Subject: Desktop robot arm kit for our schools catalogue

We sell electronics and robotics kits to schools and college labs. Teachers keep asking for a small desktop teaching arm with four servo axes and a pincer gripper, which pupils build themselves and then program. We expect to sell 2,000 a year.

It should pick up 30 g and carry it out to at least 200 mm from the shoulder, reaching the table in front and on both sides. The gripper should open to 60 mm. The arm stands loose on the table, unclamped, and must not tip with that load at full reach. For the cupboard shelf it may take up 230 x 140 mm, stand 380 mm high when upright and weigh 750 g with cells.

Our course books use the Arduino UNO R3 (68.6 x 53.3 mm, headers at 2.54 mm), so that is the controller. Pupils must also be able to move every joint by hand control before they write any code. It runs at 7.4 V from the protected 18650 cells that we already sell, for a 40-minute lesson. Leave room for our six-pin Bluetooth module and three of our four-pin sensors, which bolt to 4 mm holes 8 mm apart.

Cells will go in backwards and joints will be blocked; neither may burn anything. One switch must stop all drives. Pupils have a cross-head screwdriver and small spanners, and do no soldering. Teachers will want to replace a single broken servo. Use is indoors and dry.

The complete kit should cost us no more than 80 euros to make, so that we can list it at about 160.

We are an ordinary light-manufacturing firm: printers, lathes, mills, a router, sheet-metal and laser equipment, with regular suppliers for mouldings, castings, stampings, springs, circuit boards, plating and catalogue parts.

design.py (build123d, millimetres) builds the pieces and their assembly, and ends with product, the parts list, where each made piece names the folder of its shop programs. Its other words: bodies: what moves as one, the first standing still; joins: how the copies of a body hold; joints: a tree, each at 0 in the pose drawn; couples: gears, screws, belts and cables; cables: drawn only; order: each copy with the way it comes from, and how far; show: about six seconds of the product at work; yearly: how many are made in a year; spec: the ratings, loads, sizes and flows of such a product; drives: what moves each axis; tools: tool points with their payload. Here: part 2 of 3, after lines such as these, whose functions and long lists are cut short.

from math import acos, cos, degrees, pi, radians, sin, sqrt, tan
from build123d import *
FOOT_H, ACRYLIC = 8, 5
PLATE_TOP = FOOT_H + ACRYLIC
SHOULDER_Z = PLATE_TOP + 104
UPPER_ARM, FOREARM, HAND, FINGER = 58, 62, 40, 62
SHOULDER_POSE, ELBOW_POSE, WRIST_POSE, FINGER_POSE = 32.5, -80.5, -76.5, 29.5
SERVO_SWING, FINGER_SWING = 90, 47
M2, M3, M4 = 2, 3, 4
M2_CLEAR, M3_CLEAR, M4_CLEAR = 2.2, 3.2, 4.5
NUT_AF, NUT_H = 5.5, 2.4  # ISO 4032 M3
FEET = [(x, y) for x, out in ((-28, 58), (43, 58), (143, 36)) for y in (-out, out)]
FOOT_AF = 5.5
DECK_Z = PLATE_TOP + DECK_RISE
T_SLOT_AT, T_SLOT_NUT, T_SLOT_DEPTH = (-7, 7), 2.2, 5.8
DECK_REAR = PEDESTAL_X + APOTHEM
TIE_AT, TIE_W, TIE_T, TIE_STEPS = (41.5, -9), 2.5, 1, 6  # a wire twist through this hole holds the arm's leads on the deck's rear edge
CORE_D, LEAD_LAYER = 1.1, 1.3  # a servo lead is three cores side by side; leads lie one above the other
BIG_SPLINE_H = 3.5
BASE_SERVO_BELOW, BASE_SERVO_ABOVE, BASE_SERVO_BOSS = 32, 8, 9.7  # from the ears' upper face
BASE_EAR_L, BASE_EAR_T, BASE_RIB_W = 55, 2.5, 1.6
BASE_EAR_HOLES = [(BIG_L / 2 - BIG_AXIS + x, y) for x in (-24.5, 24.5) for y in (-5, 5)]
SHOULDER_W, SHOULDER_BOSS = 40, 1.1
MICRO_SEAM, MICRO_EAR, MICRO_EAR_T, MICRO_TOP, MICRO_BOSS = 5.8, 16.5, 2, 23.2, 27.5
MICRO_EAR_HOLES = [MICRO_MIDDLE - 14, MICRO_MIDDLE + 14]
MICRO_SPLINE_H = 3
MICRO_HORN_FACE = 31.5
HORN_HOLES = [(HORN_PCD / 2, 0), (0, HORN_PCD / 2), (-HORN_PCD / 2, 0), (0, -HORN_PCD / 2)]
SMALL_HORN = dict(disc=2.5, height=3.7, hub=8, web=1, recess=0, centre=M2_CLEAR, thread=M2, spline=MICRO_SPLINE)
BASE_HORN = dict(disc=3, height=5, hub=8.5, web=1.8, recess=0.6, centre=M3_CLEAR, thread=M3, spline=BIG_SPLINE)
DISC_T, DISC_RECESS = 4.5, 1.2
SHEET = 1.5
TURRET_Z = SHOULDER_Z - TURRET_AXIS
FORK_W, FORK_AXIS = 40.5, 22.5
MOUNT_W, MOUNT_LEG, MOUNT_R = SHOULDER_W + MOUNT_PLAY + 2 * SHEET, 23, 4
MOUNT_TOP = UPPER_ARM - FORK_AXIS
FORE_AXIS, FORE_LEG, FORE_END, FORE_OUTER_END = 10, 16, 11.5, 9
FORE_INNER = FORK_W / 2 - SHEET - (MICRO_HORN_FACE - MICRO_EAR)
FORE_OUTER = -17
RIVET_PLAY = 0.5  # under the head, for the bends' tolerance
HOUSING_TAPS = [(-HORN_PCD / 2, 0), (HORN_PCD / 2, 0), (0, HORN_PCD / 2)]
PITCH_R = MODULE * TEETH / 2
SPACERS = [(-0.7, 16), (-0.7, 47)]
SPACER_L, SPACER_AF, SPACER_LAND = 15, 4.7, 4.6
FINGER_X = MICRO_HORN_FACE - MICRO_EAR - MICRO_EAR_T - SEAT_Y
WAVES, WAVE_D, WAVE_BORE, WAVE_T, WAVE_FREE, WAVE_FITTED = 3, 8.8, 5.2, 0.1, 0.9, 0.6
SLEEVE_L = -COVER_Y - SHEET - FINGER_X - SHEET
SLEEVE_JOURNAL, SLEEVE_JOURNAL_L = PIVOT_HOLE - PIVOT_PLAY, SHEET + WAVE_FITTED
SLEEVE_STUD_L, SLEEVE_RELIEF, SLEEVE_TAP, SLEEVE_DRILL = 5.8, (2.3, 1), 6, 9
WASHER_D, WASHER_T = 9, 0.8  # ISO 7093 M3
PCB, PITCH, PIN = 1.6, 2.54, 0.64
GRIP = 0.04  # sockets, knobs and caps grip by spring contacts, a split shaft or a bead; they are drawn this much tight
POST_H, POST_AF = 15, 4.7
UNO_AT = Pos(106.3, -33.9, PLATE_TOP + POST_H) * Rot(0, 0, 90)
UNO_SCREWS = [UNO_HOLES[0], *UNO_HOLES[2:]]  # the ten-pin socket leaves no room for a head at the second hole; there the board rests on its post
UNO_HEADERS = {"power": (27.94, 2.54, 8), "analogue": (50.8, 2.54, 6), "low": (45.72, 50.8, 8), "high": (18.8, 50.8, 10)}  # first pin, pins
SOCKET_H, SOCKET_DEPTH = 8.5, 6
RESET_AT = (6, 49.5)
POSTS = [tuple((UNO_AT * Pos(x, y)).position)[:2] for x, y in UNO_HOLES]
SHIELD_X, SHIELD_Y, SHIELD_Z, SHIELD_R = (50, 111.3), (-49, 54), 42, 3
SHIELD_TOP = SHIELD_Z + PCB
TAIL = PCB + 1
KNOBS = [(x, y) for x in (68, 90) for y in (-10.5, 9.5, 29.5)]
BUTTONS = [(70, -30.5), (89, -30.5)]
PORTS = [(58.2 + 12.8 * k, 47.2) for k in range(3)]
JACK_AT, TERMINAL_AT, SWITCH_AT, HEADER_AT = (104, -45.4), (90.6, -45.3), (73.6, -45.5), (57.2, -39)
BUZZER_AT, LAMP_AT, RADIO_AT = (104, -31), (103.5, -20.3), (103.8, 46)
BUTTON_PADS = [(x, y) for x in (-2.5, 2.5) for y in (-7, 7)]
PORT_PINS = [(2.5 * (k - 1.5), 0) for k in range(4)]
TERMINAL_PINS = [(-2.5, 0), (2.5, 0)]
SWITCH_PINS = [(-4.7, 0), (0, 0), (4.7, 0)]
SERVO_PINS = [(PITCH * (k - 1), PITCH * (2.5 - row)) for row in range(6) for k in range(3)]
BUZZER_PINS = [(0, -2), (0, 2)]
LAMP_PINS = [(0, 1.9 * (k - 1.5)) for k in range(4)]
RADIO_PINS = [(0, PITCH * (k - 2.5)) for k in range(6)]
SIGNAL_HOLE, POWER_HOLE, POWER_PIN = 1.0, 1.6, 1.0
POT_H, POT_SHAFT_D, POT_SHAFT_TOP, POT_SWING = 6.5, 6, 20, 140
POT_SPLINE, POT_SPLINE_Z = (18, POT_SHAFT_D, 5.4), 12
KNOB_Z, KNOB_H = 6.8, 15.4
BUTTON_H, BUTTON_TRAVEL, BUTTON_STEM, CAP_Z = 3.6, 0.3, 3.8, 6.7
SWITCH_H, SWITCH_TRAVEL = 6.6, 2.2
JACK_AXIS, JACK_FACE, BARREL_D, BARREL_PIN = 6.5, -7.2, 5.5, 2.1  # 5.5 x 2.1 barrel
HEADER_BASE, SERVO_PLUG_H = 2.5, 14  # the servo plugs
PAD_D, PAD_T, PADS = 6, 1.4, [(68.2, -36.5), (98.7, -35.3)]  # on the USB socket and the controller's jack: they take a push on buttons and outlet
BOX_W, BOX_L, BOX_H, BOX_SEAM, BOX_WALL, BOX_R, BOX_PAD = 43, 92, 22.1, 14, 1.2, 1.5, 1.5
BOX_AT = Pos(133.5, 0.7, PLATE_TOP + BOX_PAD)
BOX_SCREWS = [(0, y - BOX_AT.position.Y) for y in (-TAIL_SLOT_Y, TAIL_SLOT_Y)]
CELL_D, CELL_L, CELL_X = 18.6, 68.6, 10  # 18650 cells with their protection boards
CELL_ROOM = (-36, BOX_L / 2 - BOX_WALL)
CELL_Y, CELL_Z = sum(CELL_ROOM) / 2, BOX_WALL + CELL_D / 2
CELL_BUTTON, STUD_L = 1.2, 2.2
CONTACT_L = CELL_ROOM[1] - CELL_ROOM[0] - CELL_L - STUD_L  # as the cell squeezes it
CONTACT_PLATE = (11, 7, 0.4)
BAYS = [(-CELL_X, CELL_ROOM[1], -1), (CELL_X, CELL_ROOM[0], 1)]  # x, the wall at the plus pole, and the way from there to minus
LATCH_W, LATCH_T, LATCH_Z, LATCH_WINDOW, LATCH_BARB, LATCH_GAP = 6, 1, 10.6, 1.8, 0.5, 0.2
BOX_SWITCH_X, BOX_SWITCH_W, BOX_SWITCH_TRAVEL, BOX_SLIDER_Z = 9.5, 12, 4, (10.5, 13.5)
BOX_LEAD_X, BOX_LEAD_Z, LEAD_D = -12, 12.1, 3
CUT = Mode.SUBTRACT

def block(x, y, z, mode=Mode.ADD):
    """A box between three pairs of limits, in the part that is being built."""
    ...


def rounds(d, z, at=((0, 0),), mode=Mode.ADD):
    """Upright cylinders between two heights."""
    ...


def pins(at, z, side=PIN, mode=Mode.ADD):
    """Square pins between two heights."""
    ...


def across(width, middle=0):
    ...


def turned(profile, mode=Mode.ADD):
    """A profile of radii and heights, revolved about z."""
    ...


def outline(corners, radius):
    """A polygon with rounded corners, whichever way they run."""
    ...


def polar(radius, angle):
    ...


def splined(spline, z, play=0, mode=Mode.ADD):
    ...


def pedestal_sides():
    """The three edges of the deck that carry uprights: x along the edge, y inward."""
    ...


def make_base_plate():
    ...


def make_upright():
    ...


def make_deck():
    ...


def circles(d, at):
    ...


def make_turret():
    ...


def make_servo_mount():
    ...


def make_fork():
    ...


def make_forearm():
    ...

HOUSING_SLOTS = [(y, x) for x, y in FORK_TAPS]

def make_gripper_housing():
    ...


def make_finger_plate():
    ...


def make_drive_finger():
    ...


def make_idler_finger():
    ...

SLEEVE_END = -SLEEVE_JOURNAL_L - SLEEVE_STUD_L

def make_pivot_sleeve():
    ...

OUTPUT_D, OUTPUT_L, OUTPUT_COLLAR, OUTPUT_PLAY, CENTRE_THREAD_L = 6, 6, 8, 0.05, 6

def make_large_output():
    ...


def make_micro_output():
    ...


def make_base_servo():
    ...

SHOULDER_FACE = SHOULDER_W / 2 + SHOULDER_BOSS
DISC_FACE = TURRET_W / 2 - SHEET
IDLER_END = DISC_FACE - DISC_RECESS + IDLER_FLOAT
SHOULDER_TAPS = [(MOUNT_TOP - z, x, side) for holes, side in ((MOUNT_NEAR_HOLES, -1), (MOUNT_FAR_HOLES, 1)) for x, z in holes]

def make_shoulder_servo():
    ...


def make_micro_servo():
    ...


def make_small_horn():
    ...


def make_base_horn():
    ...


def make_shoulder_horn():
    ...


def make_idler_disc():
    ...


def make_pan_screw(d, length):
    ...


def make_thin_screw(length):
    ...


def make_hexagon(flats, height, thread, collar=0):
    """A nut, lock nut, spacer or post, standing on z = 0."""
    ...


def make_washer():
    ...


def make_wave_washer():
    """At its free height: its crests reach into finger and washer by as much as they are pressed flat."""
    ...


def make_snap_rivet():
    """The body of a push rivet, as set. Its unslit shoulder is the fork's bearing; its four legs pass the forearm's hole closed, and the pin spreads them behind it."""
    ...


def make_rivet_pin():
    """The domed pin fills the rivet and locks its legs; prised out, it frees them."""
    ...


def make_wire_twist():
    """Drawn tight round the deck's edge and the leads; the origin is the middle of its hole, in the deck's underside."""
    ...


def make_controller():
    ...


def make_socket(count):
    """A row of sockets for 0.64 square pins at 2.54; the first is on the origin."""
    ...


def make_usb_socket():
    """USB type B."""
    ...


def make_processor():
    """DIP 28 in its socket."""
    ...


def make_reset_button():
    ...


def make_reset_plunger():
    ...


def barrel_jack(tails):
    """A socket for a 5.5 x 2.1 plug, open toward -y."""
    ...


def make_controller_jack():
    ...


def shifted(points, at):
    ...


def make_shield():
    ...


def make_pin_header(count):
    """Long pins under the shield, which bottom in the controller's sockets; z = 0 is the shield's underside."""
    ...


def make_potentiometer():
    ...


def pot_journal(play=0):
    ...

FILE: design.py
def make_pot_shaft():
    with BuildPart() as shaft:
        turned(pot_journal())
        rounds(POT_SHAFT_D, (POT_H, POT_SPLINE_Z))
        splined(POT_SPLINE, (POT_SPLINE_Z, POT_SHAFT_TOP))
        with BuildSketch(Plane.XY.offset(1)):  # the track in which the end stop runs
            Circle(4)
            Circle(2.8, mode=CUT)
            Polygon((0, 0), polar(6, POT_SWING - 168), (6, 0), polar(6, 168 - POT_SWING), align=None, mode=CUT)
        extrude(amount=1.6, mode=CUT)
    return shaft.part


def make_knob():
    """The black shell of a 15 x 16 instrument knob."""
    with BuildPart() as knob:
        turned([(4.5, 0), (7.7, 0), (7.7, 1.5), (6.7, 3.3), (6.1, KNOB_H), (5.6, KNOB_H), (5.6, KNOB_H - 1.5), (4.5, KNOB_H - 1.5)])
        block((-7, -5.8), across(1.4), (2, KNOB_H - 3))  # pointer rib
    return knob.part


def make_knob_core():
    """The moulded core that is pressed into the shell and grips the 18-tooth shaft."""
    with BuildPart() as core:
        rounds(9, (POT_SPLINE_Z - KNOB_Z, KNOB_H - 1.5))
        rounds(11.2, (KNOB_H - 1.5, KNOB_H))
        splined(POT_SPLINE, (POT_SPLINE_Z - KNOB_Z, POT_SHAFT_TOP - KNOB_Z), -GRIP, CUT)
        block((-5.6, 0), across(0.9), (KNOB_H - 0.4, KNOB_H), CUT)  # pointer groove
    return core.part


def make_button():
    with BuildPart() as button:
        block(across(12), across(12), (0, BUTTON_H))
        for x, y in BUTTON_PADS:
            block(across(1.2, x), across(2, y), (0, 0.4))
        rounds(1.6, (BUTTON_H, BUTTON_H + 0.6), [(x, y) for x in (-4.5, 4.5) for y in (-4.5, 4.5)])
        rounds(8.1, (1.5 - BUTTON_TRAVEL, 2.5), mode=CUT)
        rounds(7.1, (2.5, BUTTON_H), mode=CUT)
    return button.part


def make_button_plunger():
    with BuildPart() as plunger:
        rounds(8, (1.5, 2.5))
        rounds(7, (2.5, BUTTON_H + 0.8))
        pins([(0, 0)], (BUTTON_H, CAP_Z + 2.5), BUTTON_STEM)
    return plunger.part


def make_button_cap():
    with BuildPart() as cap:
        rounds(11.5, (0, 5.7))
        fillet(cap.edges().group_by(Axis.Z)[-1], 0.8)
        rounds(13, (0, 1.5))
        pins([(0, 0)], (0, 2.5), BUTTON_STEM - GRIP, CUT)
    return cap.part


def make_power_switch():
    with BuildPart() as switch:
        block(across(13), across(6.8), (0, SWITCH_H))
        pins(SWITCH_PINS, (-TAIL, 0), POWER_PIN)
        block(across(8 + SWITCH_TRAVEL), across(5.1), (2.95, SWITCH_H - 0.55), CUT)
        block(across(3.9 + SWITCH_TRAVEL), across(3.8), (3, SWITCH_H), CUT)
        for x in (-3.3, 3.3):
            for y in (-3.4, 3.4):
                block(across(3, x), across(0.8, y), (1.2, 2.6), CUT)  # lances that hold the frame on its base
        for y in (-3.4, 3.4):
            block(across(1.4), across(0.8, y), (0, 2.6), CUT)  # notch between the frame's tabs
    return switch.part


def make_switch_slider():
    with BuildPart() as slider:
        block(across(8), across(5), (3, SWITCH_H - 0.6))
        block(across(3.7), across(3.7), (3, SWITCH_H + 5))
    return slider.part


def make_power_jack():
    return barrel_jack(True)


TERMINAL_CAGE, TERMINAL_SCREW, TERMINAL_H = (3.4, 1, 6), 3.6, 10.2


def make_terminal():
    width, low, high = TERMINAL_CAGE
    with BuildPart() as terminal:
        with BuildSketch(Plane.YZ):
            Polygon((-3.6, 0), (3.6, 0), (3.6, 7), (2.2, TERMINAL_H), (-2.6, TERMINAL_H), (-3.6, 7), align=None)
        extrude(amount=5.1, both=True)
        rounds(TERMINAL_SCREW, (high, TERMINAL_H), TERMINAL_PINS, CUT)
        for x, _ in TERMINAL_PINS:
            block(across(width, x), (-3.6, 2), (low, high), CUT)
        pins(TERMINAL_PINS, (-TAIL, 0), POWER_PIN)
    return terminal.part


def make_terminal_clamp():
    """One pole's wire cage and its screw."""
    width, low, high = TERMINAL_CAGE
    top = TERMINAL_H - 0.3
    with BuildPart() as clamp:
        block(across(width), (-2.8, 2), (low, high))
        block(across(width - 0.8), (-2.8, 1.5), (low + 0.4, high - 1.6), CUT)
        rounds(TERMINAL_SCREW - 0.2, (high, top))
        for x, y in ((0.6, 2.6), (2.6, 0.6)):
            block(across(x), across(y), (top - 0.8, top), CUT)
    return clamp.part


def make_servo_header():
    with BuildPart() as header:
        block(across(3 * PITCH), across(6 * PITCH), (0, HEADER_BASE))
        with BuildSketch():
            with GridLocations(3 * PITCH, PITCH, 2, 7), Locations(Rot(0, 0, 45)):
                Rectangle(0.6, 0.6)
            with GridLocations(PITCH, 6 * PITCH, 2, 2), Locations(Rot(0, 0, 45)):
                Rectangle(0.6, 0.6)
        extrude(amount=HEADER_BASE, mode=CUT)  # notches between the cells
        pins(SERVO_PINS, (-TAIL, HEADER_BASE + SOCKET_DEPTH))
    return header.part


def make_servo_plug():
    """Servo plug: three pins at 2.54, with the supply in the middle, so that it does no harm the wrong way round."""
    with BuildPart() as plug:
        block(across(3 * PITCH), across(2.4), (0, SERVO_PLUG_H))
        chamfer(plug.edges().filter_by(Axis.Z).group_by(Axis.Y)[0], 0.5)
        pins([(PITCH * k, 0) for k in (-1, 0, 1)], (0, SOCKET_DEPTH + 1), PIN - GRIP, CUT)
    return plug.part


def make_sensor_port():
    with BuildPart() as port:
        block(across(12.6), (1, 6.8), (0, 5.2))
        block(across(11), (2, 6.8), (0.8, 4.4), CUT)
        for x, _ in PORT_PINS:
            block(across(PIN, x), (0, 6), across(PIN, 2.6))
        pins(PORT_PINS, (-TAIL, 2.6 + PIN / 2))
    return port.part


def make_buzzer():
    with BuildPart() as buzzer:
        rounds(9, (0, 5.5))
        rounds(2, (4, 5.5), mode=CUT)
        pins(BUZZER_PINS, (-TAIL, 0))
    return buzzer.part


def make_lamp():
    with BuildPart() as lamp:
        rounds(7.8, (0, 10.5))
        fillet(lamp.edges().group_by(Axis.Z)[-1], 3.8)
        rounds(8.6, (0, 1.5))
        pins(LAMP_PINS, (-TAIL, 0), 0.5)
    return lamp.part


def make_shield_pad():
    with BuildPart() as pad:
        rounds(PAD_D, (-PAD_T, 0))
    return pad.part


def make_radio_socket():
    """It hangs under the shield; z = 0 is the shield's underside."""
    with BuildPart() as socket:
        block(across(PITCH), across(6 * PITCH), (-SOCKET_H, 0))
        pins(RADIO_PINS, (-SOCKET_H, SOCKET_DEPTH - SOCKET_H), PIN - GRIP, CUT)
        pins(RADIO_PINS, (0, PCB + 0.8))
    return socket.part


def make_radio():
    """The Bluetooth module lies flat under the shield"""
    with BuildPart() as radio:
        block(across(PITCH), across(6 * PITCH), (-HEADER_BASE, 0))
        pins(RADIO_PINS, (0, SOCKET_DEPTH))
        block((-32, 2), across(15.5), (-HEADER_BASE - 1.2, -HEADER_BASE))
        block((-31, -5), across(13), (-HEADER_BASE, -0.5))
    return radio.part


# ---------------------------------------------------------------- battery box

def box_shell(z):
    """The closed shell of the box, kept between two heights."""
    with BuildPart() as shell:
        block(across(BOX_W), across(BOX_L), (0, BOX_H))
        fillet(shell.edges(), BOX_R)
        block(across(BOX_W - 2 * BOX_WALL), across(BOX_L - 2 * BOX_WALL), (BOX_WALL, BOX_H - BOX_WALL), CUT)
        block(across(BOX_W), across(BOX_L), z, Mode.INTERSECT)
    return shell.part


def cell_cradles(z):
    for y in (CELL_Y - 15, CELL_Y + 15):
        block(across(BOX_W - 2 * BOX_WALL), across(BOX_WALL, y), z)
        extrude(Plane.XZ.offset(-y) * circles(CELL_D, [(-CELL_X, CELL_Z), (CELL_X, CELL_Z)]), BOX_WALL, both=True, mode=CUT)


def make_battery_box():
    shell, end = box_shell((0, BOX_SEAM)), BOX_L / 2
    with BuildPart() as box:
        add(shell)
        cell_cradles((BOX_WALL, CELL_Z - 1))
        block(across(BOX_W - 2 * BOX_WALL), (CELL_ROOM[0] - BOX_WALL, CELL_ROOM[0]), (BOX_WALL, BOX_SEAM))
        for x, plus, onward in BAYS:
            for rib in across(CONTACT_PLATE[0] + BOX_WALL, x):  # only a cell's button reaches the stud between these ribs
                block(across(BOX_WALL, rib), (plus, plus + onward * (STUD_L + CELL_BUTTON / 2)), (BOX_WALL, CELL_Z - 3))
        for _, y in BOX_SCREWS:
            block(across(BOX_W - 6), across(8, y), (-BOX_PAD, 0))  # pads lift the box over the foot screws
        rounds(M3_CLEAR, (-BOX_PAD, BOX_WALL), BOX_SCREWS, CUT)
        for side in (-1, 1):
            block(across(LATCH_W + 2), (side * end, side * (end - BOX_WALL)), (LATCH_Z, LATCH_Z + LATCH_WINDOW), CUT)
        block(across(BOX_SWITCH_W, BOX_SWITCH_X), (BOX_WALL - end, 6 - end), (BOX_WALL, BOX_SEAM))  # body of the slide switch
        block(across(6 + BOX_SWITCH_TRAVEL, BOX_SWITCH_X), (BOX_WALL - end, 3 - end), (BOX_SLIDER_Z[0] - 0.1, BOX_SLIDER_Z[1] + 0.1), CUT)
        block(across(4 + BOX_SWITCH_TRAVEL, BOX_SWITCH_X), (-end, BOX_WALL - end), (BOX_SLIDER_Z[0] - 0.2, BOX_SEAM), CUT)
        block(across(LEAD_D + 0.2, BOX_LEAD_X), (-end, BOX_WALL - end), (BOX_LEAD_Z - LEAD_D / 2 - 0.1, BOX_SEAM), CUT)
    return box.part


def make_box_slider():
    """Its origin lies in the box's end face."""
    with BuildPart() as slider:
        block(across(6), (BOX_WALL + 0.05, 2.95), BOX_SLIDER_Z)
        block(across(3.8), (-2.2, BOX_WALL + 0.05), BOX_SLIDER_Z)
    return slider.part


def make_battery_lid():
    """Two arms hang free from its top; their barbs go in on a shallow ramp and let go on one of 45 degrees."""
    shell, wall = box_shell((BOX_SEAM, BOX_H)), BOX_L / 2 - BOX_WALL
    face, catch, top = wall - LATCH_GAP, LATCH_Z + LATCH_WINDOW, BOX_H - BOX_WALL
    latch = [(face, top), (face - LATCH_T, top), (face - LATCH_T, LATCH_Z - 0.3), (face, LATCH_Z - 0.3), (wall + LATCH_BARB, catch - LATCH_BARB), (face, catch + LATCH_GAP)]
    with BuildPart() as lid:
        add(shell)
        cell_cradles((BOX_SEAM + 2, BOX_H - BOX_WALL))
        for turn in (0, 180):
            extrude(Rot(0, 0, turn) * (Plane.YZ * outline(latch, 0)), LATCH_W / 2, both=True)
        block(across(BOX_W), across(0.5, BOX_L / 2 - 2.2), (BOX_H - 0.3, BOX_H), CUT)  # thumb groove
        block(across(10), (BOX_L / 2, BOX_L / 2 + 0.7), (BOX_SEAM + 1, BOX_SEAM + 3))  # lip for a fingernail
    return lid.part


def make_cell():
    with BuildPart() as cell:
        rounds(CELL_D, (0, CELL_L - CELL_BUTTON))
        chamfer(cell.edges().filter_by(GeomType.CIRCLE), 0.4)
        rounds(6.6, (CELL_L - CELL_BUTTON, CELL_L))
    return cell.part


def make_cell_contact():
    with BuildPart() as contact:
        width, height, thickness = CONTACT_PLATE
        block(across(width), across(height), (0, thickness))
        turned([(3.4, thickness), (2.8, thickness), (1.4, CONTACT_L), (2, CONTACT_L)])
    return contact.part


def make_cell_stud():
    """The plus contact: a plate with a drawn stud."""
    with BuildPart() as stud:
        width, height, thickness = CONTACT_PLATE
        block(across(width), across(height), (0, thickness))
        turned([(0, thickness), (2.6, thickness), (2, STUD_L), (0, STUD_L)])
    return stud.part


PLUG_REACH, PLUG_DROP = 6.6, 18.5


def make_power_plug():
    """Angled 5.5 x 2.1 plug; the origin is the mouth of the jack, the barrel points along +y."""
    with BuildPart() as plug:
        rounds(8, (-7.8, 4.2), [(0, -PLUG_REACH)])
        fillet(plug.edges().group_by(Axis.Z)[-1], 2.5)
        extrude(Plane.XZ.offset(1.4) * circles(7.6, [(0, 0)]), PLUG_REACH - 1.4)
        extrude(Plane.XZ.offset(1.4) * circles(BARREL_D, [(0, 0)]), -11.4)
        extrude(Plane.XZ.offset(1) * circles(BARREL_PIN - GRIP, [(0, 0)]), -11, mode=CUT)
        rounds(5, (-PLUG_DROP, -7.8), [(0, -PLUG_REACH)])
        for k in range(5):
            rounds(7 - 0.15 * k, across(1.2, -9.3 - 2.15 * k), [(0, -PLUG_REACH)])  # ribs of the strain relief
        block(across(6.2), across(1, -PLUG_REACH), (-PLUG_DROP, -7.8))  # their spine
    return plug.part


# ---------------------------------------------------------------- frames of the links and places of the copies

FLIP = Rot(180, 0, 0)
TO_FAR, TO_NEAR = Rot(-90, 0, 0), Rot(90, 0, 0)  # z toward +y, z toward -y
GROUND = Location()
UPPER = Pos(0, 0, SHOULDER_Z) * Rot(0, SHOULDER_POSE, 0)
ELBOW = UPPER * Pos(0, 0, UPPER_ARM)
FORE = ELBOW * Rot(0, ELBOW_POSE, 0)
WRIST = FORE * Pos(0, 0, FOREARM)
PALM = WRIST * Rot(0, WRIST_POSE, 0)

SIDES = pedestal_sides()
DECK_NUTS = [Pos(0, 0, DECK_Z + ACRYLIC / 2) * side * Pos(x, T_SLOT_NUT) * TO_FAR * Rot(0, 0, 90) for side in SIDES for x in T_SLOT_AT]
UPRIGHT_NUTS = [Pos(0, 0, PLATE_TOP + T_SLOT_NUT) * side * Pos(x, -ACRYLIC / 2) * Rot(0, 0, 90) for side in SIDES for x in T_SLOT_AT]
ON_UNO = UNO_AT * Pos(0, 0, PCB)
UNDER_SHIELD = Pos(0, 0, SHIELD_Z - UNO_AT.position.Z) * UNO_AT
PLUG_AT = Pos(JACK_AT[0], JACK_AT[1] + JACK_FACE, SHIELD_TOP + JACK_AXIS)
BOX_SLIDER = BOX_AT * Pos(BOX_SWITCH_X + BOX_SWITCH_TRAVEL / 2, -BOX_L / 2)
SERVO_ROWS = (0, 1, 3, 4, 5)  # base, shoulder, wrist, elbow, gripper; the spare port parts the micro servos from the battery's two
SERVO_PLUGS = [Pos(HEADER_AT[0], HEADER_AT[1] + PITCH * (2.5 - k), SHIELD_TOP + HEADER_BASE) for k in SERVO_ROWS]
PLUS_ENDS = [BOX_AT * Pos(x, plus, CELL_Z) * Rot(-90 * onward, 0, 0) for x, plus, onward in BAYS]
MINUS_ENDS = [end * Pos(0, 0, STUD_L + CELL_L + CONTACT_L) * FLIP for end in PLUS_ENDS]

TURRET_AT = Pos(0, 0, TURRET_Z)
SHOULDER_SERVO = UPPER * TO_FAR * Rot(0, 0, -90)
SHOULDER_HORN = Pos(0, DISC_FACE, SHOULDER_Z) * TO_FAR
IDLER_DISC = Pos(0, -DISC_FACE, SHOULDER_Z) * TO_NEAR
MOUNT_AT = UPPER * Pos(0, 0, MOUNT_TOP) * Rot(0, 180, 0)
ELBOW_FORK = UPPER * Pos(0, 0, MOUNT_TOP)
ELBOW_HORN = ELBOW * Pos(0, FORK_W / 2 - SHEET, 0) * TO_FAR
ELBOW_SERVO = FORE * Pos(0, FORE_INNER - MICRO_EAR, 0) * TO_FAR * Rot(0, 0, -90)
WRIST_SERVO = WRIST * Pos(0, FORE_INNER - MICRO_EAR, 0) * TO_FAR * Rot(0, 0, 90)
WRIST_HORN = PALM * Pos(0, FORK_W / 2 - SHEET, 0) * TO_FAR
WRIST_FORK = PALM * Pos(0, 0, FORK_AXIS) * Rot(0, 180, 0)
HOUSING_AT = PALM * Pos(0, 0, FORK_AXIS) * Rot(0, 0, 90)
GRIPPER_SERVO = PALM * Pos(FINGER_X - MICRO_HORN_FACE, -PITCH_R, HAND) * Rot(0, 90, 0) * Rot(0, 0, 90)
PIVOT = PALM * Pos(FINGER_X, PITCH_R, HAND) * Rot(0, 90, 0)
DRIVE_HORN = GRIPPER_SERVO * Pos(0, 0, MICRO_HORN_FACE) * Rot(0, 0, FINGER_POSE)
DRIVE_FINGER = DRIVE_HORN * Pos(0, 0, SHEET) * Rot(0, 180, 0)
IDLER_FINGER = PIVOT * Rot(0, 0, 90 - FINGER_POSE)
DRIVE_PLATE = DRIVE_FINGER * Pos(0, 0, -SHEET - SPACER_L)
IDLER_PLATE = IDLER_FINGER * Pos(0, 0, SHEET + SPACER_L)
SPACER_FEET = [finger * Pos(x, y, z) for finger, z in ((DRIVE_FINGER, -SPACER_L), (IDLER_FINGER, SHEET)) for x, y in SPACERS]
SMALL_HORNS = [ELBOW_HORN, WRIST_HORN, DRIVE_HORN]
MICRO_SERVOS = [ELBOW_SERVO, WRIST_SERVO, GRIPPER_SERVO]
RIVETS = [axis * TO_NEAR * Pos(0, 0, FORK_W / 2 + RIVET_PLAY) for axis in (FORE, WRIST)]
SLEEVE_AT = PIVOT * Pos(0, 0, SHEET)
SLEEVE_STOP = SLEEVE_AT * Pos(0, 0, -SLEEVE_JOURNAL_L)


def on_shield(at, z=0):
    return Pos(*at, SHIELD_TOP + z)


def round_horn(horn):
    """The four screws that hold a sheet on a horn's face."""
    return [horn * Pos(x, y, SHEET) for x, y in HORN_HOLES]


def at_header(frame, name):
    return frame * Pos(*UNO_HEADERS[name][:2])


if __name__ == "__main__":
    m2x4, m2x5, m2x6, m3x6, m4x14 = (make_pan_screw(*size) for size in ((M2, 4), (M2, 5), (M2, 6), (M3, 6), (M4, 14)))
    thin5, thin6, thin8, thin10, thin12 = (make_thin_screw(length) for length in (5, 6, 8, 10, 12))
    nut3, nut4, lock_nut = make_hexagon(NUT_AF, NUT_H, M3), make_hexagon(7, 3.2, M4), make_hexagon(NUT_AF, NUT_H, M3, 1.6)
    foot, post, spacer = make_hexagon(FOOT_AF, FOOT_H, M3), make_hexagon(POST_AF, POST_H, M3), make_hexagon(SPACER_AF, SPACER_L, M3)
    upright, fork, finger_plate, small_horn, rivet = make_upright(), make_fork(), make_finger_plate(), make_small_horn(), make_snap_rivet()
    micro_servo, micro_output, large_output = make_micro_servo(), make_micro_output(), make_large_output()
    pot, pot_shaft, knob, knob_core = make_potentiometer(), make_pot_shaft(), make_knob(), make_knob_core()
    button, plunger, cap, port, servo_plug = make_button(), make_button_plunger(), make_button_cap(), make_sensor_port(), make_servo_plug()
    socket8, header8, shield_pad, cell, contact = make_socket(8), make_pin_header(8), make_shield_pad(), make_cell(), make_cell_contact()
    rivet_pin, stud, terminal_clamp = make_rivet_pin(), make_cell_stud(), make_terminal_clamp()
    assembly = Compound(children=[
        Pos(0, 0, FOOT_H) * make_base_plate(),  # Base plate-1
        *[Pos(x, y, 0) * foot for x, y in FEET],  # Foot
        *[Pos(x, y, PLATE_TOP) * post for x, y in POSTS],  # Board post
        *[Pos(0, 0, PLATE_TOP) * side * TO_NEAR * upright for side in SIDES],  # Upright
        Pos(0, 0, DECK_Z) * make_deck(),  # Deck-1
        *[Pos(x, y, PLATE_TOP) * thin12 for x, y in FEET],  # Foot screw
        *[Pos(x, y, FOOT_H) * FLIP * thin10 for x, y in POSTS],  # Post screw
        *[Pos(0, 0, DECK_Z + ACRYLIC / 2) * side * Pos(x, -ACRYLIC) * TO_NEAR * thin10 for side in SIDES for x in T_SLOT_AT],  # Deck screw
        *[Pos(0, 0, FOOT_H) * side * Pos(x, -ACRYLIC / 2) * FLIP * thin10 for side in SIDES for x in T_SLOT_AT],  # Upright screw
        *[place * nut3 for place in DECK_NUTS],  # Deck nut
        *[place * nut3 for place in UPRIGHT_NUTS],  # Upright nut
        Pos(0, 0, DECK_Z) * make_base_servo(),  # Base servo-1
        Pos(0, 0, DECK_Z + BASE_SERVO_BOSS) * large_output,  # Base servo output-1
        *[Pos(x, y, DECK_Z + ACRYLIC) * m4x14 for x, y in BASE_EAR_HOLES],  # Servo bolt
        *[Pos(x, y, DECK_Z - BASE_EAR_T) * FLIP * nut4 for x, y in BASE_EAR_HOLES],  # Servo nut
        Pos(*TIE_AT, DECK_Z) * make_wire_twist(),  # Wire twist-1

        TURRET_AT * make_base_horn(),  # Base horn-1
        TURRET_AT * make_turret(),  # Turret-1
        *[place * thin5 for place in round_horn(TURRET_AT)],  # Turret screw
        TURRET_AT * Pos(0, 0, -BASE_HORN["recess"]) * m3x6,  # Large centre screw-1
        SHOULDER_HORN * m3x6,  # Large centre screw-2
        SHOULDER_HORN * make_shoulder_horn(),  # Shoulder horn-1
        IDLER_DISC * make_idler_disc(),  # Idler disc-1
        *[place * m2x6 for disc in (IDLER_DISC, SHOULDER_HORN) for place in round_horn(disc)],  # Cheek screw
        Pos(0, SHOULDER_FACE, SHOULDER_Z) * TO_FAR * large_output,  # Shoulder servo output-1

        SHOULDER_SERVO * make_shoulder_servo(),  # Shoulder servo-1
        SHOULDER_SERVO * FLIP * Pos(0, 0, IDLER_END) * m2x5,  # Idler screw-1
        MOUNT_AT * make_servo_mount(),  # Servo mount-1
        *[SHOULDER_SERVO * Pos(x, y, side * MOUNT_W / 2) * Rot(90 - 90 * side, 0, 0) * m2x6 for x, y, side in SHOULDER_TAPS],  # Mount screw
        *[place * fork for place in (ELBOW_FORK, WRIST_FORK)],  # Fork
        *[place * m2x6 for place in round_horn(ELBOW_FORK)],  # Fork screw

        FORE * Pos(FORE_AXIS, 0, 0) * Rot(0, -90, 0) * make_forearm(),  # Forearm-1
        *[place * micro_servo for place in MICRO_SERVOS],  # Micro servo
        *[horn * Pos(0, 0, MICRO_BOSS - MICRO_HORN_FACE) * micro_output for horn in SMALL_HORNS],  # Micro servo output
        *[horn * small_horn for horn in SMALL_HORNS],  # Small horn
        *[horn * m2x5 for horn in SMALL_HORNS],  # Small centre screw
        *[place * m2x4 for horn in SMALL_HORNS for place in round_horn(horn)],  # Horn screw
        *[servo * Pos(x, 0, MICRO_EAR + MICRO_EAR_T) * m2x6 for servo in (ELBOW_SERVO, WRIST_SERVO) for x in MICRO_EAR_HOLES],  # Ear screw
        *[GRIPPER_SERVO * Pos(x, 0, MICRO_EAR) * FLIP * m2x6 for x in MICRO_EAR_HOLES],  # Ear screw
        *[place * rivet for place in RIVETS],  # Snap rivet
        *[place * rivet_pin for place in RIVETS],  # Rivet pin

        HOUSING_AT * make_gripper_housing(),  # Gripper housing-1
        *[HOUSING_AT * Pos(x, y, -SHEET) * FLIP * m2x6 for x, y in HOUSING_TAPS],  # Housing screw
        *[HOUSING_AT * Pos(x, y, SHEET) * m2x6 for x, y in HOUSING_SLOTS],  # Housing screw
        SLEEVE_AT * make_pivot_sleeve(),  # Pivot sleeve-1
        SLEEVE_AT * Pos(0, 0, SLEEVE_L + SHEET) * thin6,  # Pivot screw-1
        SLEEVE_STOP * Pos(0, 0, (WAVE_FITTED - WAVE_FREE) / 2) * make_wave_washer(),  # Wave washer-1
        SLEEVE_STOP * FLIP * make_washer(),  # Pivot washer-1
        SLEEVE_STOP * Pos(0, 0, -WASHER_T) * FLIP * lock_nut,  # Pivot nut-1
        DRIVE_FINGER * make_drive_finger(),  # Drive finger-1
        IDLER_FINGER * make_idler_finger(),  # Idler finger-1
        *[place * finger_plate for place in (DRIVE_PLATE, IDLER_PLATE)],  # Finger plate
        *[place * spacer for place in SPACER_FEET],  # Finger spacer
        *[place * end * thin8 for place in SPACER_FEET for end in (Pos(0, 0, -SHEET) * FLIP, Pos(0, 0, SPACER_L + SHEET))],  # Finger screw

        UNO_AT * make_controller(),  # Controller-1
        *[at_header(ON_UNO, name) * socket8 for name in ("power", "low")],  # Controller socket 8
        at_header(ON_UNO, "analogue") * make_socket(6),  # Controller socket 6-1
        at_header(ON_UNO, "high") * make_socket(10),  # Controller socket 10-1
        ON_UNO * Pos(0, 38.1) * make_usb_socket(),  # USB socket-1
        ON_UNO * Pos(4.1, 7.6) * Rot(0, 0, -90) * make_controller_jack(),  # Controller jack-1
        ON_UNO * Pos(46.4, 16.4) * make_processor(),  # Processor-1
        ON_UNO * Pos(*RESET_AT) * make_reset_button(),  # Reset button-1
        ON_UNO * Pos(*RESET_AT) * make_reset_plunger(),  # Reset plunger-1
        *[ON_UNO * Pos(x, y) * thin6 for x, y in UNO_SCREWS],  # Board screw

        Pos(0, 0, SHIELD_Z) * make_shield(),  # Knob shield-1

        *[at_header(UNDER_SHIELD, name) * header8 for name in ("power", "low")],  # Pin header 8
        at_header(UNDER_SHIELD, "analogue") * make_pin_header(6),  # Pin header 6-1
        at_header(UNDER_SHIELD, "high") * make_pin_header(10),  # Pin header 10-1
        *[on_shield(at) * pot for at in KNOBS],  # Potentiometer
        *[on_shield(at) * pot_shaft for at in KNOBS],  # Potentiometer shaft
        *[on_shield(at, KNOB_Z) * knob for at in KNOBS],  # Knob
        *[on_shield(at, KNOB_Z) * knob_core for at in KNOBS],  # Knob core
        *[on_shield(at) * button for at in BUTTONS],  # Button
        *[on_shield(at) * plunger for at in BUTTONS],  # Button plunger
        on_shield(BUTTONS[0], CAP_Z) * cap,  # Red cap-1
        on_shield(BUTTONS[1], CAP_Z) * cap,  # Yellow cap-1
        on_shield(SWITCH_AT) * make_power_switch(),  # Power switch-1
        on_shield(SWITCH_AT) * Pos(-SWITCH_TRAVEL / 2, 0) * make_switch_slider(),  # Switch slider-1
        on_shield(JACK_AT) * make_power_jack(),  # Power jack-1
        on_shield(TERMINAL_AT) * make_terminal(),  # Outlet terminal-1
        *[on_shield(at) * terminal_clamp for at in shifted(TERMINAL_PINS, TERMINAL_AT)],  # Terminal clamp
        on_shield(HEADER_AT) * make_servo_header(),  # Servo header-1
        *[place * servo_plug for place in SERVO_PLUGS],  # Servo plug
        *[on_shield(at) * port for at in PORTS],  # Sensor port
        on_shield(BUZZER_AT) * make_buzzer(),  # Buzzer-1
        on_shield(LAMP_AT) * make_lamp(),  # Lamp-1
        *[Pos(*at, SHIELD_Z) * shield_pad for at in PADS],  # Shield pad
        Pos(*RADIO_AT, SHIELD_Z) * make_radio_socket(),  # Radio socket-1
        Pos(*RADIO_AT, SHIELD_Z - SOCKET_H) * make_radio(),  # Bluetooth module-1

        BOX_AT * make_battery_box(),  # Battery box-1
        BOX_SLIDER * make_box_slider(),  # Box slider-1
        BOX_AT * make_battery_lid(),  # Battery lid-1
        *[BOX_AT * Pos(x, y, BOX_WALL) * thin12 for x, y in BOX_SCREWS],  # Box screw
        *[BOX_AT * Pos(x, y, -BOX_PAD - ACRYLIC) * FLIP * nut3 for x, y in BOX_SCREWS],  # Box nut
        *[end * Pos(0, 0, CONTACT_L) * cell for end in MINUS_ENDS],  # Cell
        *[end * contact for end in MINUS_ENDS],  # Cell contact
        *[end * stud for end in PLUS_ENDS],  # Cell stud
        PLUG_AT * make_power_plug(),  # Power plug-1
    ])


# ---------------------------------------------------------------- the product

def point(frame, x=0, y=0, z=0):
    return list((frame * Pos(x, y, z)).position)


def way(frame, x, y, z):
    return list((frame * Pos(x, y, z)).position - frame.position)


def some(piece, first, last=None):
    """Names of a run of copies; one number counts from 1."""
    return [f"{piece}-{k}" for k in (range(first, last + 1) if last else range(1, first + 1))]


def put(copies, frame=GROUND, direction=(0, 0, 1), travel=25):
    return {"put": [copies] if isinstance(copies, str) else copies, "from": way(frame, *direction), "travel": travel}


def thread(male, d, start, end):
    return {"male": male, "d": d, "pitch": {M2: 0.4, M3: 0.5, M4: 0.7}[d], "from": list(start), "to": list(end)}


def made(folder, material, finish, threads=()):
    return {"folder": folder, "material": material, "finish": finish, **({"threads": list(threads)} if threads else {})}


def bought(name, finish, material, grams, threads=()):
    return {"bought": name, "finish": finish, "material": material, "grams": grams, **({"threads": list(threads)} if threads else {})}


def standard(name):
    return {"bought": name, "finish": "nickel"}


def thin_screw(length, locking=False):
    return bought(f"M3x{length} thin-head screw, cross recess" + ", nylon locking patch" * locking, "nickel", "steel", 0.2 + 0.045 * length, [thread(True, M3, (0, 0, 0), (0, 0, -length))])


def tapped_through(length):
    return [thread(False, M3, (0, 0, 0), (0, 0, length))]


def horn_threads(d, thickness):
    return [thread(False, d, (x, y, 0), (x, y, -thickness)) for x, y in HORN_HOLES]


def centre_thread(d, top):
    return [thread(False, d, (0, 0, top), (0, 0, top - CENTRE_THREAD_L))]


UP, DOWN, NEAR, FAR, FRONT, REAR = (0, 0, 1), (0, 0, -1), (0, -1, 0), (0, 1, 0), (-1, 0, 0), (1, 0, 0)
GLOSS, ANODISED, BLACK = "#1c1c1e plastic", "#3e3e40 anodised", "#1a1a1a plastic"
ALLOY = "aluminium 5052-H32"
LARGE_STALL, MICRO_STALL = 1.67, 0.18  # N m
BASE_SERVO_NAME = "LD-1501MG digital servo, 6 to 8.4 V, 1.67 N m, metal gears, two ball bearings"
SHOULDER_SERVO_NAME = "LDX-218 double-shaft digital servo, 6 to 8.4 V, 1.67 N m, metal gears, two ball bearings"
MICRO_SERVO_NAME = "LFD-01M digital micro servo, 4.8 to 6 V, 0.18 N m, metal gears"
UNO_NAME = "Arduino UNO R3 controller board"
POT_NAME = "9 mm rotary potentiometer 10 k, 18-tooth shaft, 10 mN m friction torque"
KNOB_NAME = "instrument knob 15 x 16 for an 18-tooth shaft"
BUTTON_NAME = "tactile switch 12 x 12, 50 mA"
SWITCH_NAME = "slide switch with detent, 12 V 6 A"
TERMINAL_NAME = "screw terminal, 2 poles at 5.0, 10 A"
BOX_NAME = "battery box for two 18650 cells, with polarised contacts and a 6 A slide switch with detent"
RIVET_NAME = "nylon push rivet with locking pin, shoulder 4, shank 3"

pieces = {
    "Base plate": made("base_plate", "acrylic", GLOSS),
    "Upright": made("upright", "acrylic", GLOSS),
    "Deck": made("deck", "acrylic", GLOSS),
    "Turret": made("turret", ALLOY, ANODISED),
    "Servo mount": made("servo_mount", ALLOY, ANODISED),
    "Fork": made("fork", ALLOY, ANODISED),
    "Forearm": made("forearm", ALLOY, ANODISED),
    "Gripper housing": made("gripper_housing", ALLOY, ANODISED),
    "Drive finger": made("drive_finger", ALLOY, ANODISED),
    "Idler finger": made("idler_finger", ALLOY, ANODISED),
    "Finger plate": made("finger_plate", ALLOY, ANODISED),
    "Pivot sleeve": made("pivot_sleeve", "brass C360", "nickel",
                         [thread(False, M3, (0, 0, SLEEVE_L), (0, 0, SLEEVE_L - SLEEVE_TAP)), thread(True, M3, (0, 0, SLEEVE_END), (0, 0, -SLEEVE_JOURNAL_L - SLEEVE_RELIEF[1]))]),
    "Knob shield": made("knob_shield", "FR4", "#1e1e20 plastic"),
    "Base servo": bought(BASE_SERVO_NAME, BLACK, "PA6-GF30", 58),
    "Base servo output": bought(BASE_SERVO_NAME, "brass", "brass", 2, centre_thread(M3, BIG_SPLINE_H)),
    "Shoulder servo": bought(SHOULDER_SERVO_NAME, BLACK, "PA6-GF30", 58, [thread(False, M2, (0, 0, -IDLER_END), (0, 0, CENTRE_THREAD_L - IDLER_END))]
                             + [thread(False, M2, (x, y, side * SHOULDER_W / 2), (x, y, side * (SHOULDER_W / 2 - 5))) for x, y, side in SHOULDER_TAPS]),
    "Shoulder servo output": bought(SHOULDER_SERVO_NAME, "brass", "brass", 2, centre_thread(M3, BIG_SPLINE_H)),
    "Micro servo": bought(MICRO_SERVO_NAME, "#2c2c2e plastic", "ABS", 12.5),
    "Micro servo output": bought(MICRO_SERVO_NAME, "brass", "brass", 1.5, centre_thread(M2, MICRO_SPLINE_H)),
    "Base horn": bought("25-tooth aluminium disc horn, 20 mm, four M3 holes", "aluminium", "aluminium 6061-T6", 2.2, horn_threads(M3, BASE_HORN["disc"])),
    "Small horn": bought("20-tooth aluminium disc horn, 20 mm, four M2 holes", "aluminium", "aluminium 6061-T6", 1.9, horn_threads(M2, SMALL_HORN["disc"])),
    "Shoulder horn": bought("25-tooth disc horn, 20 mm", BLACK, "PA6-GF30", 1.4, horn_threads(M2, DISC_T)),
    "Idler disc": bought("plain-bore idler disc, 20 mm", BLACK, "PA6-GF30", 1.3, horn_threads(M2, DISC_T)),
    "Snap rivet": bought(RIVET_NAME, "#303032 plastic", "PA6", 0.07),
    "Rivet pin": bought(RIVET_NAME, "#303032 plastic", "PA6", 0.04),
    "Wire twist": bought("plastic-coated wire twist 2.5 x 100", BLACK, "PVC", 0.2),
    "Foot": bought("nylon hexagon spacer M3 x 8", "white plastic", "PA6", 0.2, tapped_through(FOOT_H)),
    "Board post": bought("brass hexagon spacer M3 x 15", "brass", "brass", 1.6, tapped_through(POST_H)),
    "Finger spacer": bought("nylon hexagon spacer M3 x 15", BLACK, "PA6", 0.2, tapped_through(SPACER_L)),
    # Screws that hold a horn or a link go into their metal threads with medium thread locker; nylon threads and the pivot's nut lock themselves
    "Turret screw": thin_screw(5),
    "Board screw": thin_screw(6),
    "Finger screw": thin_screw(8),
    "Pivot screw": thin_screw(6),
    # Screws that clamp acrylic are seated with 0.08 N m (130 N, 15 MPa under a nut); a nylon patch or thread keeps them from working loose
    **{name: thin_screw(10, locking=True) for name in ("Post screw", "Deck screw", "Upright screw")},
    "Box screw": thin_screw(12, locking=True),
    "Foot screw": thin_screw(12),
    **{name: standard("ISO4032 M3") for name in ("Deck nut", "Upright nut", "Box nut")},
    "Servo bolt": bought("M4x14 pan-head screw, JIS B 1111", "nickel", "steel", 1.7, [thread(True, M4, (0, 0, 0), (0, 0, -14))]),
    "Servo nut": standard("ISO4032 M4"),
    "Large centre screw": standard("ISO7045 M3x6"),
    "Horn screw": standard("ISO7045 M2x4"),
    **{name: standard("ISO7045 M2x5") for name in ("Idler screw", "Small centre screw")},
    **{name: standard("ISO7045 M2x6") for name in ("Cheek screw", "Mount screw", "Fork screw", "Ear screw", "Housing screw")},
    "Pivot nut": standard("ISO10511 M3"),
    "Pivot washer": bought("large washer M3, ISO 7093", "nickel", "steel", 0.35),
    "Wave washer": {**bought(f"wave spring washer {WAVE_BORE} x {WAVE_D} x {WAVE_T}, free height {WAVE_FREE}, 10 N at {WAVE_FITTED}", "stainless steel", "stainless spring steel 301", 0.03), "flexible": True},
    "Controller": bought(UNO_NAME, "#0d6a80 paint", "FR4", 13),
    "Controller socket 8": bought(UNO_NAME, BLACK, "PA6", 0.7),
    "Controller socket 6": bought(UNO_NAME, BLACK, "PA6", 0.5),
    "Controller socket 10": bought(UNO_NAME, BLACK, "PA6", 0.9),
    "USB socket": bought(UNO_NAME, "nickel", "steel", 3.5),
    "Controller jack": bought(UNO_NAME, BLACK, "PA6", 1.4),
    "Processor": bought(UNO_NAME, BLACK, "PA6", 3.5),
    "Reset button": bought(UNO_NAME, "nickel", "PA6", 0.18),
    "Reset plunger": bought(UNO_NAME, "#c03030 plastic", "PA6", 0.02),
    "Pin header 8": bought("pin header 1 x 8, 2.54", "nickel", "PA6", 0.5),
    "Pin header 6": bought("pin header 1 x 6, 2.54", "nickel", "PA6", 0.4),
    "Pin header 10": bought("pin header 1 x 10, 2.54", "nickel", "PA6", 0.6),
    "Potentiometer": bought(POT_NAME, BLACK, "PA6", 1.5),
    "Potentiometer shaft": bought(POT_NAME, BLACK, "PA6", 0.6),
    "Knob": bought(KNOB_NAME, BLACK, "ABS", 1),
    "Knob core": bought(KNOB_NAME, "#f5b070 plastic", "ABS", 0.5),
    "Button": bought(BUTTON_NAME, BLACK, "PA6", 0.9),
    "Button plunger": bought(BUTTON_NAME, BLACK, "acetal (POM)", 0.2),
    "Red cap": bought("round button cap, red", "#e01820 plastic", "ABS", 0.5),
    "Yellow cap": bought("round button cap, yellow", "#dfe03a plastic", "ABS", 0.5),
    "Power switch": bought(SWITCH_NAME, "nickel", "steel", 1.3),
    "Switch slider": bought(SWITCH_NAME, BLACK, "acetal (POM)", 0.2),
    "Power jack": bought("barrel socket 5.5 x 2.1 for boards, 8 A", BLACK, "PA6", 1.5),
    "Outlet terminal": bought(TERMINAL_NAME, "#2060e0 plastic", "PA6", 0.7),
    "Terminal clamp": bought(TERMINAL_NAME, "nickel", "brass", 0.5),
    "Servo header": bought("pin header 3 x 6, 2.54, 3 A", "#d8d8d8 plastic", "PA6", 1.2),
    "Servo plug": bought("three-pin servo plug, 2.54, 3 A", BLACK, "PA6", 0.6),
    "Sensor port": bought("four-pin angled socket, 2.5", "white plastic", "PA6", 0.4),
    "Buzzer": bought("magnetic buzzer 9 mm, 5 V", BLACK, "ABS", 0.8),
    "Lamp": bought("addressable RGB LED, 8 mm, 5 V", "clear", "acrylic", 0.6),
    "Shield pad": bought("self-adhesive nylon spacer disc 6 x 1.4", BLACK, "PA6", 0.05),
    "Radio socket": bought("socket strip 1 x 6, 2.54", BLACK, "PA6", 0.5),
    "Bluetooth module": bought("Bluetooth serial module, 5 V", "#1a3a78 paint", "FR4", 3),
    "Battery box": bought(BOX_NAME, "#2a2a2c plastic", "ABS", 12),
    "Box slider": bought(BOX_NAME, BLACK, "acetal (POM)", 0.1),
    "Cell contact": bought(BOX_NAME, "nickel", "spring steel", 0.5),
    "Cell stud": bought(BOX_NAME, "nickel", "steel", 0.3),
    "Battery lid": bought("snap-on lid of the box", "#2a2a2c plastic", "ABS", 8),
    "Cell": bought("protected 18650 lithium-ion cell, 3.7 V, 1200 mAh, cut-off at 2.5 V and 8 A", "#2a5caa plastic", "steel", 36),
    "Power plug": bought("angled barrel plug 5.5 x 2.1, 8 A, moulded on its lead", "#2a2a2c plastic", "PVC", 4),
}

bodies = {
    "pedestal": ["Base plate-1"],
    "turret": ["Turret-1", "Base horn-1", "Base servo output-1", "Shoulder horn-1", "Idler disc-1", "Shoulder servo output-1", *some("Turret screw", 4), *some("Large centre screw", 2), *some("Cheek screw", 8)],
    "upper arm": ["Shoulder servo-1", "Idler screw-1", "Servo mount-1", "Fork-1", "Small horn-1", "Micro servo output-1", "Small centre screw-1", *some("Mount screw", 5), *some("Fork screw", 4), *some("Horn screw", 4)],
    "forearm": ["Forearm-1", *some("Micro servo", 2), *some("Ear screw", 4), *some("Snap rivet", 2), *some("Rivet pin", 2)],
    "hand": ["Fork-2", "Gripper housing-1", "Micro servo-3", "Small horn-2", "Micro servo output-2", "Small centre screw-2", "Pivot sleeve-1", "Pivot screw-1", "Wave washer-1", "Pivot washer-1", "Pivot nut-1",
             *some("Horn screw", 5, 8), *some("Ear screw", 5, 6), *some("Housing screw", 5)],
    "drive finger": ["Drive finger-1", "Finger plate-1", "Small horn-3", "Micro servo output-3", "Small centre screw-3", *some("Horn screw", 9, 12), *some("Finger spacer", 2), *some("Finger screw", 4)],
    "idler finger": ["Idler finger-1", "Finger plate-2", *some("Finger spacer", 3, 4), *some("Finger screw", 5, 8)],
    **{f"knob {k}": [f"Potentiometer shaft-{k}", f"Knob-{k}", f"Knob core-{k}"] for k in range(1, 7)},
    "red button": ["Button plunger-1", "Red cap-1"],
    "yellow button": ["Button plunger-2", "Yellow cap-1"],
    "slider": ["Switch slider-1"],
    "box slider": ["Box slider-1"],
}


def hinge(name, on, moves, at, axis, travel):
    return {"name": name, "type": "hinge", "on": on, "moves": moves, "at": at, "axis": axis, "range": travel}


def servo_range(pose):
    return [-SERVO_SWING - pose, SERVO_SWING - pose]


# The arm's ranges are the servos' own; in some combinations of them the hand meets the pedestal or the table, and the program must keep it away
joints = [
    hinge("base", "pedestal", "turret", point(TURRET_AT), UP, servo_range(0)),
    hinge("shoulder", "turret", "upper arm", point(UPPER), FAR, servo_range(SHOULDER_POSE)),
    hinge("elbow", "upper arm", "forearm", point(ELBOW), FAR, servo_range(ELBOW_POSE)),
    hinge("wrist", "forearm", "hand", point(WRIST), FAR, servo_range(WRIST_POSE)),
    hinge("gripper", "hand", "drive finger", point(DRIVE_HORN), way(PALM, *REAR), [-FINGER_POSE, FINGER_SWING - FINGER_POSE]),
    hinge("idler", "hand", "idler finger", point(PIVOT), way(PALM, *REAR), [FINGER_POSE - FINGER_SWING, FINGER_POSE]),
    *[{**hinge(f"knob {k}", "pedestal", f"knob {k}", point(on_shield(at)), UP, [-POT_SWING, POT_SWING]), "holds_by": [f"Potentiometer-{k}", f"Potentiometer shaft-{k}"]} for k, at in enumerate(KNOBS, 1)],
    *[{"name": name, "type": "slide", "on": "pedestal", "moves": name, "at": point(on_shield(at)), "axis": DOWN, "range": [0, BUTTON_TRAVEL], "holds_by": "hand"}
      for name, at in zip(("red button", "yellow button"), BUTTONS)],
    {"name": "power", "type": "slide", "on": "pedestal", "moves": "slider", "at": point(on_shield(SWITCH_AT, SWITCH_H)), "axis": REAR, "range": [0, SWITCH_TRAVEL], "holds_by": ["Power switch-1", "Switch slider-1"]},
    {"name": "battery", "type": "slide", "on": "pedestal", "moves": "box slider", "at": point(BOX_SLIDER, 0, 2, sum(BOX_SLIDER_Z) / 2), "axis": FRONT, "range": [0, BOX_SWITCH_TRAVEL], "holds_by": ["Battery box-1", "Box slider-1"]},
]

SOLDERED = [*some("Pin header 8", 2), "Pin header 6-1", "Pin header 10-1", *some("Potentiometer", 6), *some("Button", 2), "Power switch-1", "Power jack-1", "Outlet terminal-1", "Servo header-1",
            *some("Sensor port", 3), "Buzzer-1", "Lamp-1", "Radio socket-1"]
ON_CONTROLLER = [*some("Controller socket 8", 2), "Controller socket 6-1", "Controller socket 10-1", "USB socket-1", "Controller jack-1", "Processor-1", "Reset button-1"]
joins = [
    *[[part, "Knob shield-1", "solder"] for part in SOLDERED],
    *[[part, "Controller-1", "solder"] for part in ON_CONTROLLER],
    *[[pad, "Knob shield-1", "glue"] for pad in some("Shield pad", 2)],
    *[[f"Pin header {strip}", f"Controller socket {strip}", "press"] for strip in ("8-1", "8-2", "6-1", "10-1")],
    *[[f"Knob core-{k}", f"Potentiometer shaft-{k}", "press"] for k in range(1, 7)],
    *[[plug, "Servo header-1", "press"] for plug in some("Servo plug", 5)],
    ["Red cap-1", "Button plunger-1", "press"], ["Yellow cap-1", "Button plunger-2", "press"],
    ["Bluetooth module-1", "Radio socket-1", "press"], ["Power plug-1", "Power jack-1", "press"],
    ["Battery lid-1", "Battery box-1", "snap"], ["Wire twist-1", "Deck-1", "tie"],
    *[[rivet_name, "Forearm-1", "snap"] for rivet_name in some("Snap rivet", 2)],
]

order = [
    {"put": ["Base plate-1"]},
    put(some("Foot", 6), direction=DOWN), put(some("Foot screw", 6)),
    put(some("Board post", 4)), put(some("Post screw", 4), direction=DOWN),
    put(["Battery box-1", "Box slider-1", *some("Cell contact", 2), *some("Cell stud", 2)]), put(some("Box screw", 2)), put(some("Box nut", 2), direction=DOWN),
    {"group": "pedestal", "steps": [
        {"put": ["Deck-1"]},
        put(["Base servo-1", "Base servo output-1"], direction=DOWN), put(some("Servo bolt", 4)),
        {"put": some("Servo nut", 2), "path": [[0, 0, -8], [-15, 0, 0]]}, put(some("Servo nut", 3, 4), direction=DOWN, travel=35),
        # A nut stands out of both faces of its plate; one hand holds it in its pocket while the other starts its screw
        *[step for k, side in enumerate(SIDES) for step in (
            put(f"Upright-{k + 1}", side, NEAR), *[pair for n in (2 * k + 1, 2 * k + 2) for pair in (put(f"Deck nut-{n}"), put(f"Deck screw-{n}", side, NEAR))])]]},
    put("@pedestal", travel=40),
    *[step for k, side in enumerate(SIDES) for n in (2 * k + 1, 2 * k + 2) for step in (put(f"Upright nut-{n}", side, NEAR, 10), put(f"Upright screw-{n}", direction=DOWN))],
    put(["Controller-1", *ON_CONTROLLER, "Reset plunger-1"], travel=70),
    put(some("Board screw", len(UNO_SCREWS))),
    {"group": "shield", "steps": [
        {"put": ["Knob shield-1"]},
        *[put([f"Button-{k}", f"Button plunger-{k}"]) for k in (1, 2)],
        put([*some("Pin header 8", 2), "Pin header 6-1", "Pin header 10-1", "Radio socket-1"], direction=DOWN),
        put(["Outlet terminal-1", *some("Terminal clamp", 2)]), put(["Power jack-1", "Servo header-1", "Buzzer-1", "Lamp-1"]), *[put(name) for name in some("Sensor port", 3)],
        put(["Power switch-1", "Switch slider-1"]),
        *[put([f"Potentiometer-{k}", f"Potentiometer shaft-{k}"]) for k in range(1, 7)],
        *[put([f"Knob-{k}", f"Knob core-{k}"]) for k in range(1, 7)],
        put(["Red cap-1", "Yellow cap-1"]), put(["Bluetooth module-1", *some("Shield pad", 2)], direction=DOWN)]},
    put("@shield", travel=70), put("Power plug-1", direction=NEAR),
    put("Base horn-1"), put("Large centre screw-1"), put("Turret-1"), put(some("Turret screw", 4)),
    {"group": "upper arm", "steps": [
        {"put": ["Shoulder servo-1", "Shoulder servo output-1"]},
        put("Shoulder horn-1", direction=FAR), put("Idler disc-1", direction=NEAR),
        put("Servo mount-1", UPPER), put(some("Mount screw", 2), direction=NEAR), put(some("Mount screw", 3, 5), direction=FAR),
        put("Fork-1", UPPER), put(some("Fork screw", 4), UPPER, travel=40)]},
    put("@upper arm", travel=40),
    # The centre screws' heads stand in the cheeks' holes, so they follow the servo; the idler disc is turned through its cheek's hole until its taps line up
    put("Large centre screw-2", direction=FAR), put(some("Cheek screw", 5, 8), direction=FAR), put(some("Cheek screw", 4), direction=NEAR), put("Idler screw-1", direction=NEAR),
    {"group": "forearm", "steps": [
        {"put": ["Forearm-1"]},
        *[put([f"Micro servo-{k}", f"Micro servo output-{k}"], FORE, FRONT) for k in (1, 2)],
        put(some("Ear screw", 4), direction=FAR), put(some("Small horn", 2), direction=FAR)]},
    put("@forearm", UPPER, travel=40),
    put([*some("Horn screw", 4), "Small centre screw-1"], direction=FAR), put(["Snap rivet-1", "Rivet pin-1"], direction=NEAR),
    {"group": "drive finger", "steps": [
        {"put": ["Drive finger-1"]},
        put("Small horn-3", PALM, FRONT), put(some("Horn screw", 9, 12), PALM, REAR),
        put(some("Finger spacer", 2), PALM, REAR), put(["Finger screw-2", "Finger screw-4"], PALM, FRONT),
        put("Finger plate-1", PALM, REAR), put(["Finger screw-1", "Finger screw-3"], PALM, REAR)]},
    {"group": "idler finger", "steps": [
        {"put": ["Idler finger-1"]},
        put(some("Finger spacer", 3, 4), PALM, REAR), put(["Finger screw-5", "Finger screw-7"], PALM, FRONT),
        put("Finger plate-2", PALM, REAR), put(["Finger screw-6", "Finger screw-8"], PALM, REAR),
        put("Pivot sleeve-1", PALM, REAR), *[put(name, PALM, FRONT) for name in ("Wave washer-1", "Pivot washer-1", "Pivot nut-1")]]},
    {"group": "hand", "steps": [
        {"put": ["Fork-2"]},
        put("Gripper housing-1", PALM), put(some("Housing screw", 3), PALM, DOWN, 40), put(some("Housing screw", 4, 5), PALM, travel=35),
        put("@idler finger", PALM, travel=35), put("Pivot screw-1", PALM, REAR),
        put(["Micro servo-3", "Micro servo output-3"], PALM, FRONT), put(some("Ear screw", 5, 6), PALM, FRONT),
        {"put": ["@drive finger"], "path": [way(PALM, 3.5, 0, 0), way(PALM, 0, -30, 30)]},
        put("Small centre screw-3", PALM, REAR)]},
    put("@hand", PALM, travel=40),
    put([*some("Horn screw", 5, 8), "Small centre screw-2"], direction=FAR), put(["Snap rivet-2", "Rivet pin-2"], direction=NEAR),
    # Each lead is laid in as its link goes on; its plug, and then the cells, go in last
    *[put(plug) for plug in some("Servo plug", 5)], {"put": ["Wire twist-1"], "in_place": "tied"},
    put(some("Cell", 2)), put("Battery lid-1"),
]

LEAD_BEND, STACK_Y = 5.5, -15.3
LOOP_X, LOOP_Y, LOOP_Z = DECK_REAR + 1.5 * CORE_D + 0.1, 13, DECK_Z + ACRYLIC / 2 + LEAD_BEND  # centre of the slack loop on the deck's rear edge
UNDER_TURRET = (DECK_Z + BASE_SERVO_BOSS - TURRET_Z) / 2  # the four leads lie one above the other between the turret's web and the base servo
MICRO_COLOURS, LARGE_COLOURS = ("#4a2a18", "#b02818", "#e08020"), ("#181818", "#181818", "#d8d8d8")
ALONG_X, ALONG_Y, ALONG_Z = (1, 0, 0), (0, 1, 0), (0, 0, 1)
LEAD_GAP = (FORE_OUTER + SHEET + FORE_INNER - MICRO_EAR) / 2  # between the forearm's outer flange and its servos
LEAD_OUTLET = FORE_INNER - MICRO_EAR + MICRO_SEAM
WRIST_LEAD_X, GRIPPER_LEAD_X = 4.5, -4  # either side of the rivets
U_TURN = [(0.15, 10.7), (0.5, 11.9), (0.85, 10.7), (1, 7.7)]  # share of the way across, distance from the wrist axis


def cable(d, colour, route, shift=0):
    """A cable in arcs through (body, frame, place, sideways); shift moves it sideways, for the cores of a ribbon."""
    places = [Vector(point(frame, *place)) + Vector(way(frame, *sideways)).normalized() * shift for _, frame, place, sideways in route]
    steps = [b - a for a, b in zip(places, places[1:])]
    inner = [(a / a.length ** 2 + b / b.length ** 2).normalized() for a, b in zip(steps, steps[1:])] or [steps[0].normalized()]
    first, last = (step * (2 * step.dot(heading) / step.length ** 2) - heading for step, heading in ((steps[0], inner[0]), (steps[-1], inner[-1])))
    return {"d": d, "finish": f"{colour} plastic", "through": [[stop[0], list(place), list(heading)] for stop, place, heading in zip(route, places, [first, *inner, last])]}


def servo_lead(colours, route):
    """Three cores side by side: ground, supply, signal."""
    return [cable(CORE_D, colour, route, k * CORE_D) for k, colour in zip((-1, 0, 1), colours)]


def into_plug(k):
    """Along the shield's front edge, one lead above the other, and down into plug k."""
    bend = LEAD_BEND + k * LEAD_LAYER
    arc = [(3.5, bend), *[polar(bend, angle) for angle in (90, 135, 180)]]
    return [("pedestal", SERVO_PLUGS[k], (0, bend + y, SERVO_PLUG_H + z), ALONG_X) for y, z in arc]
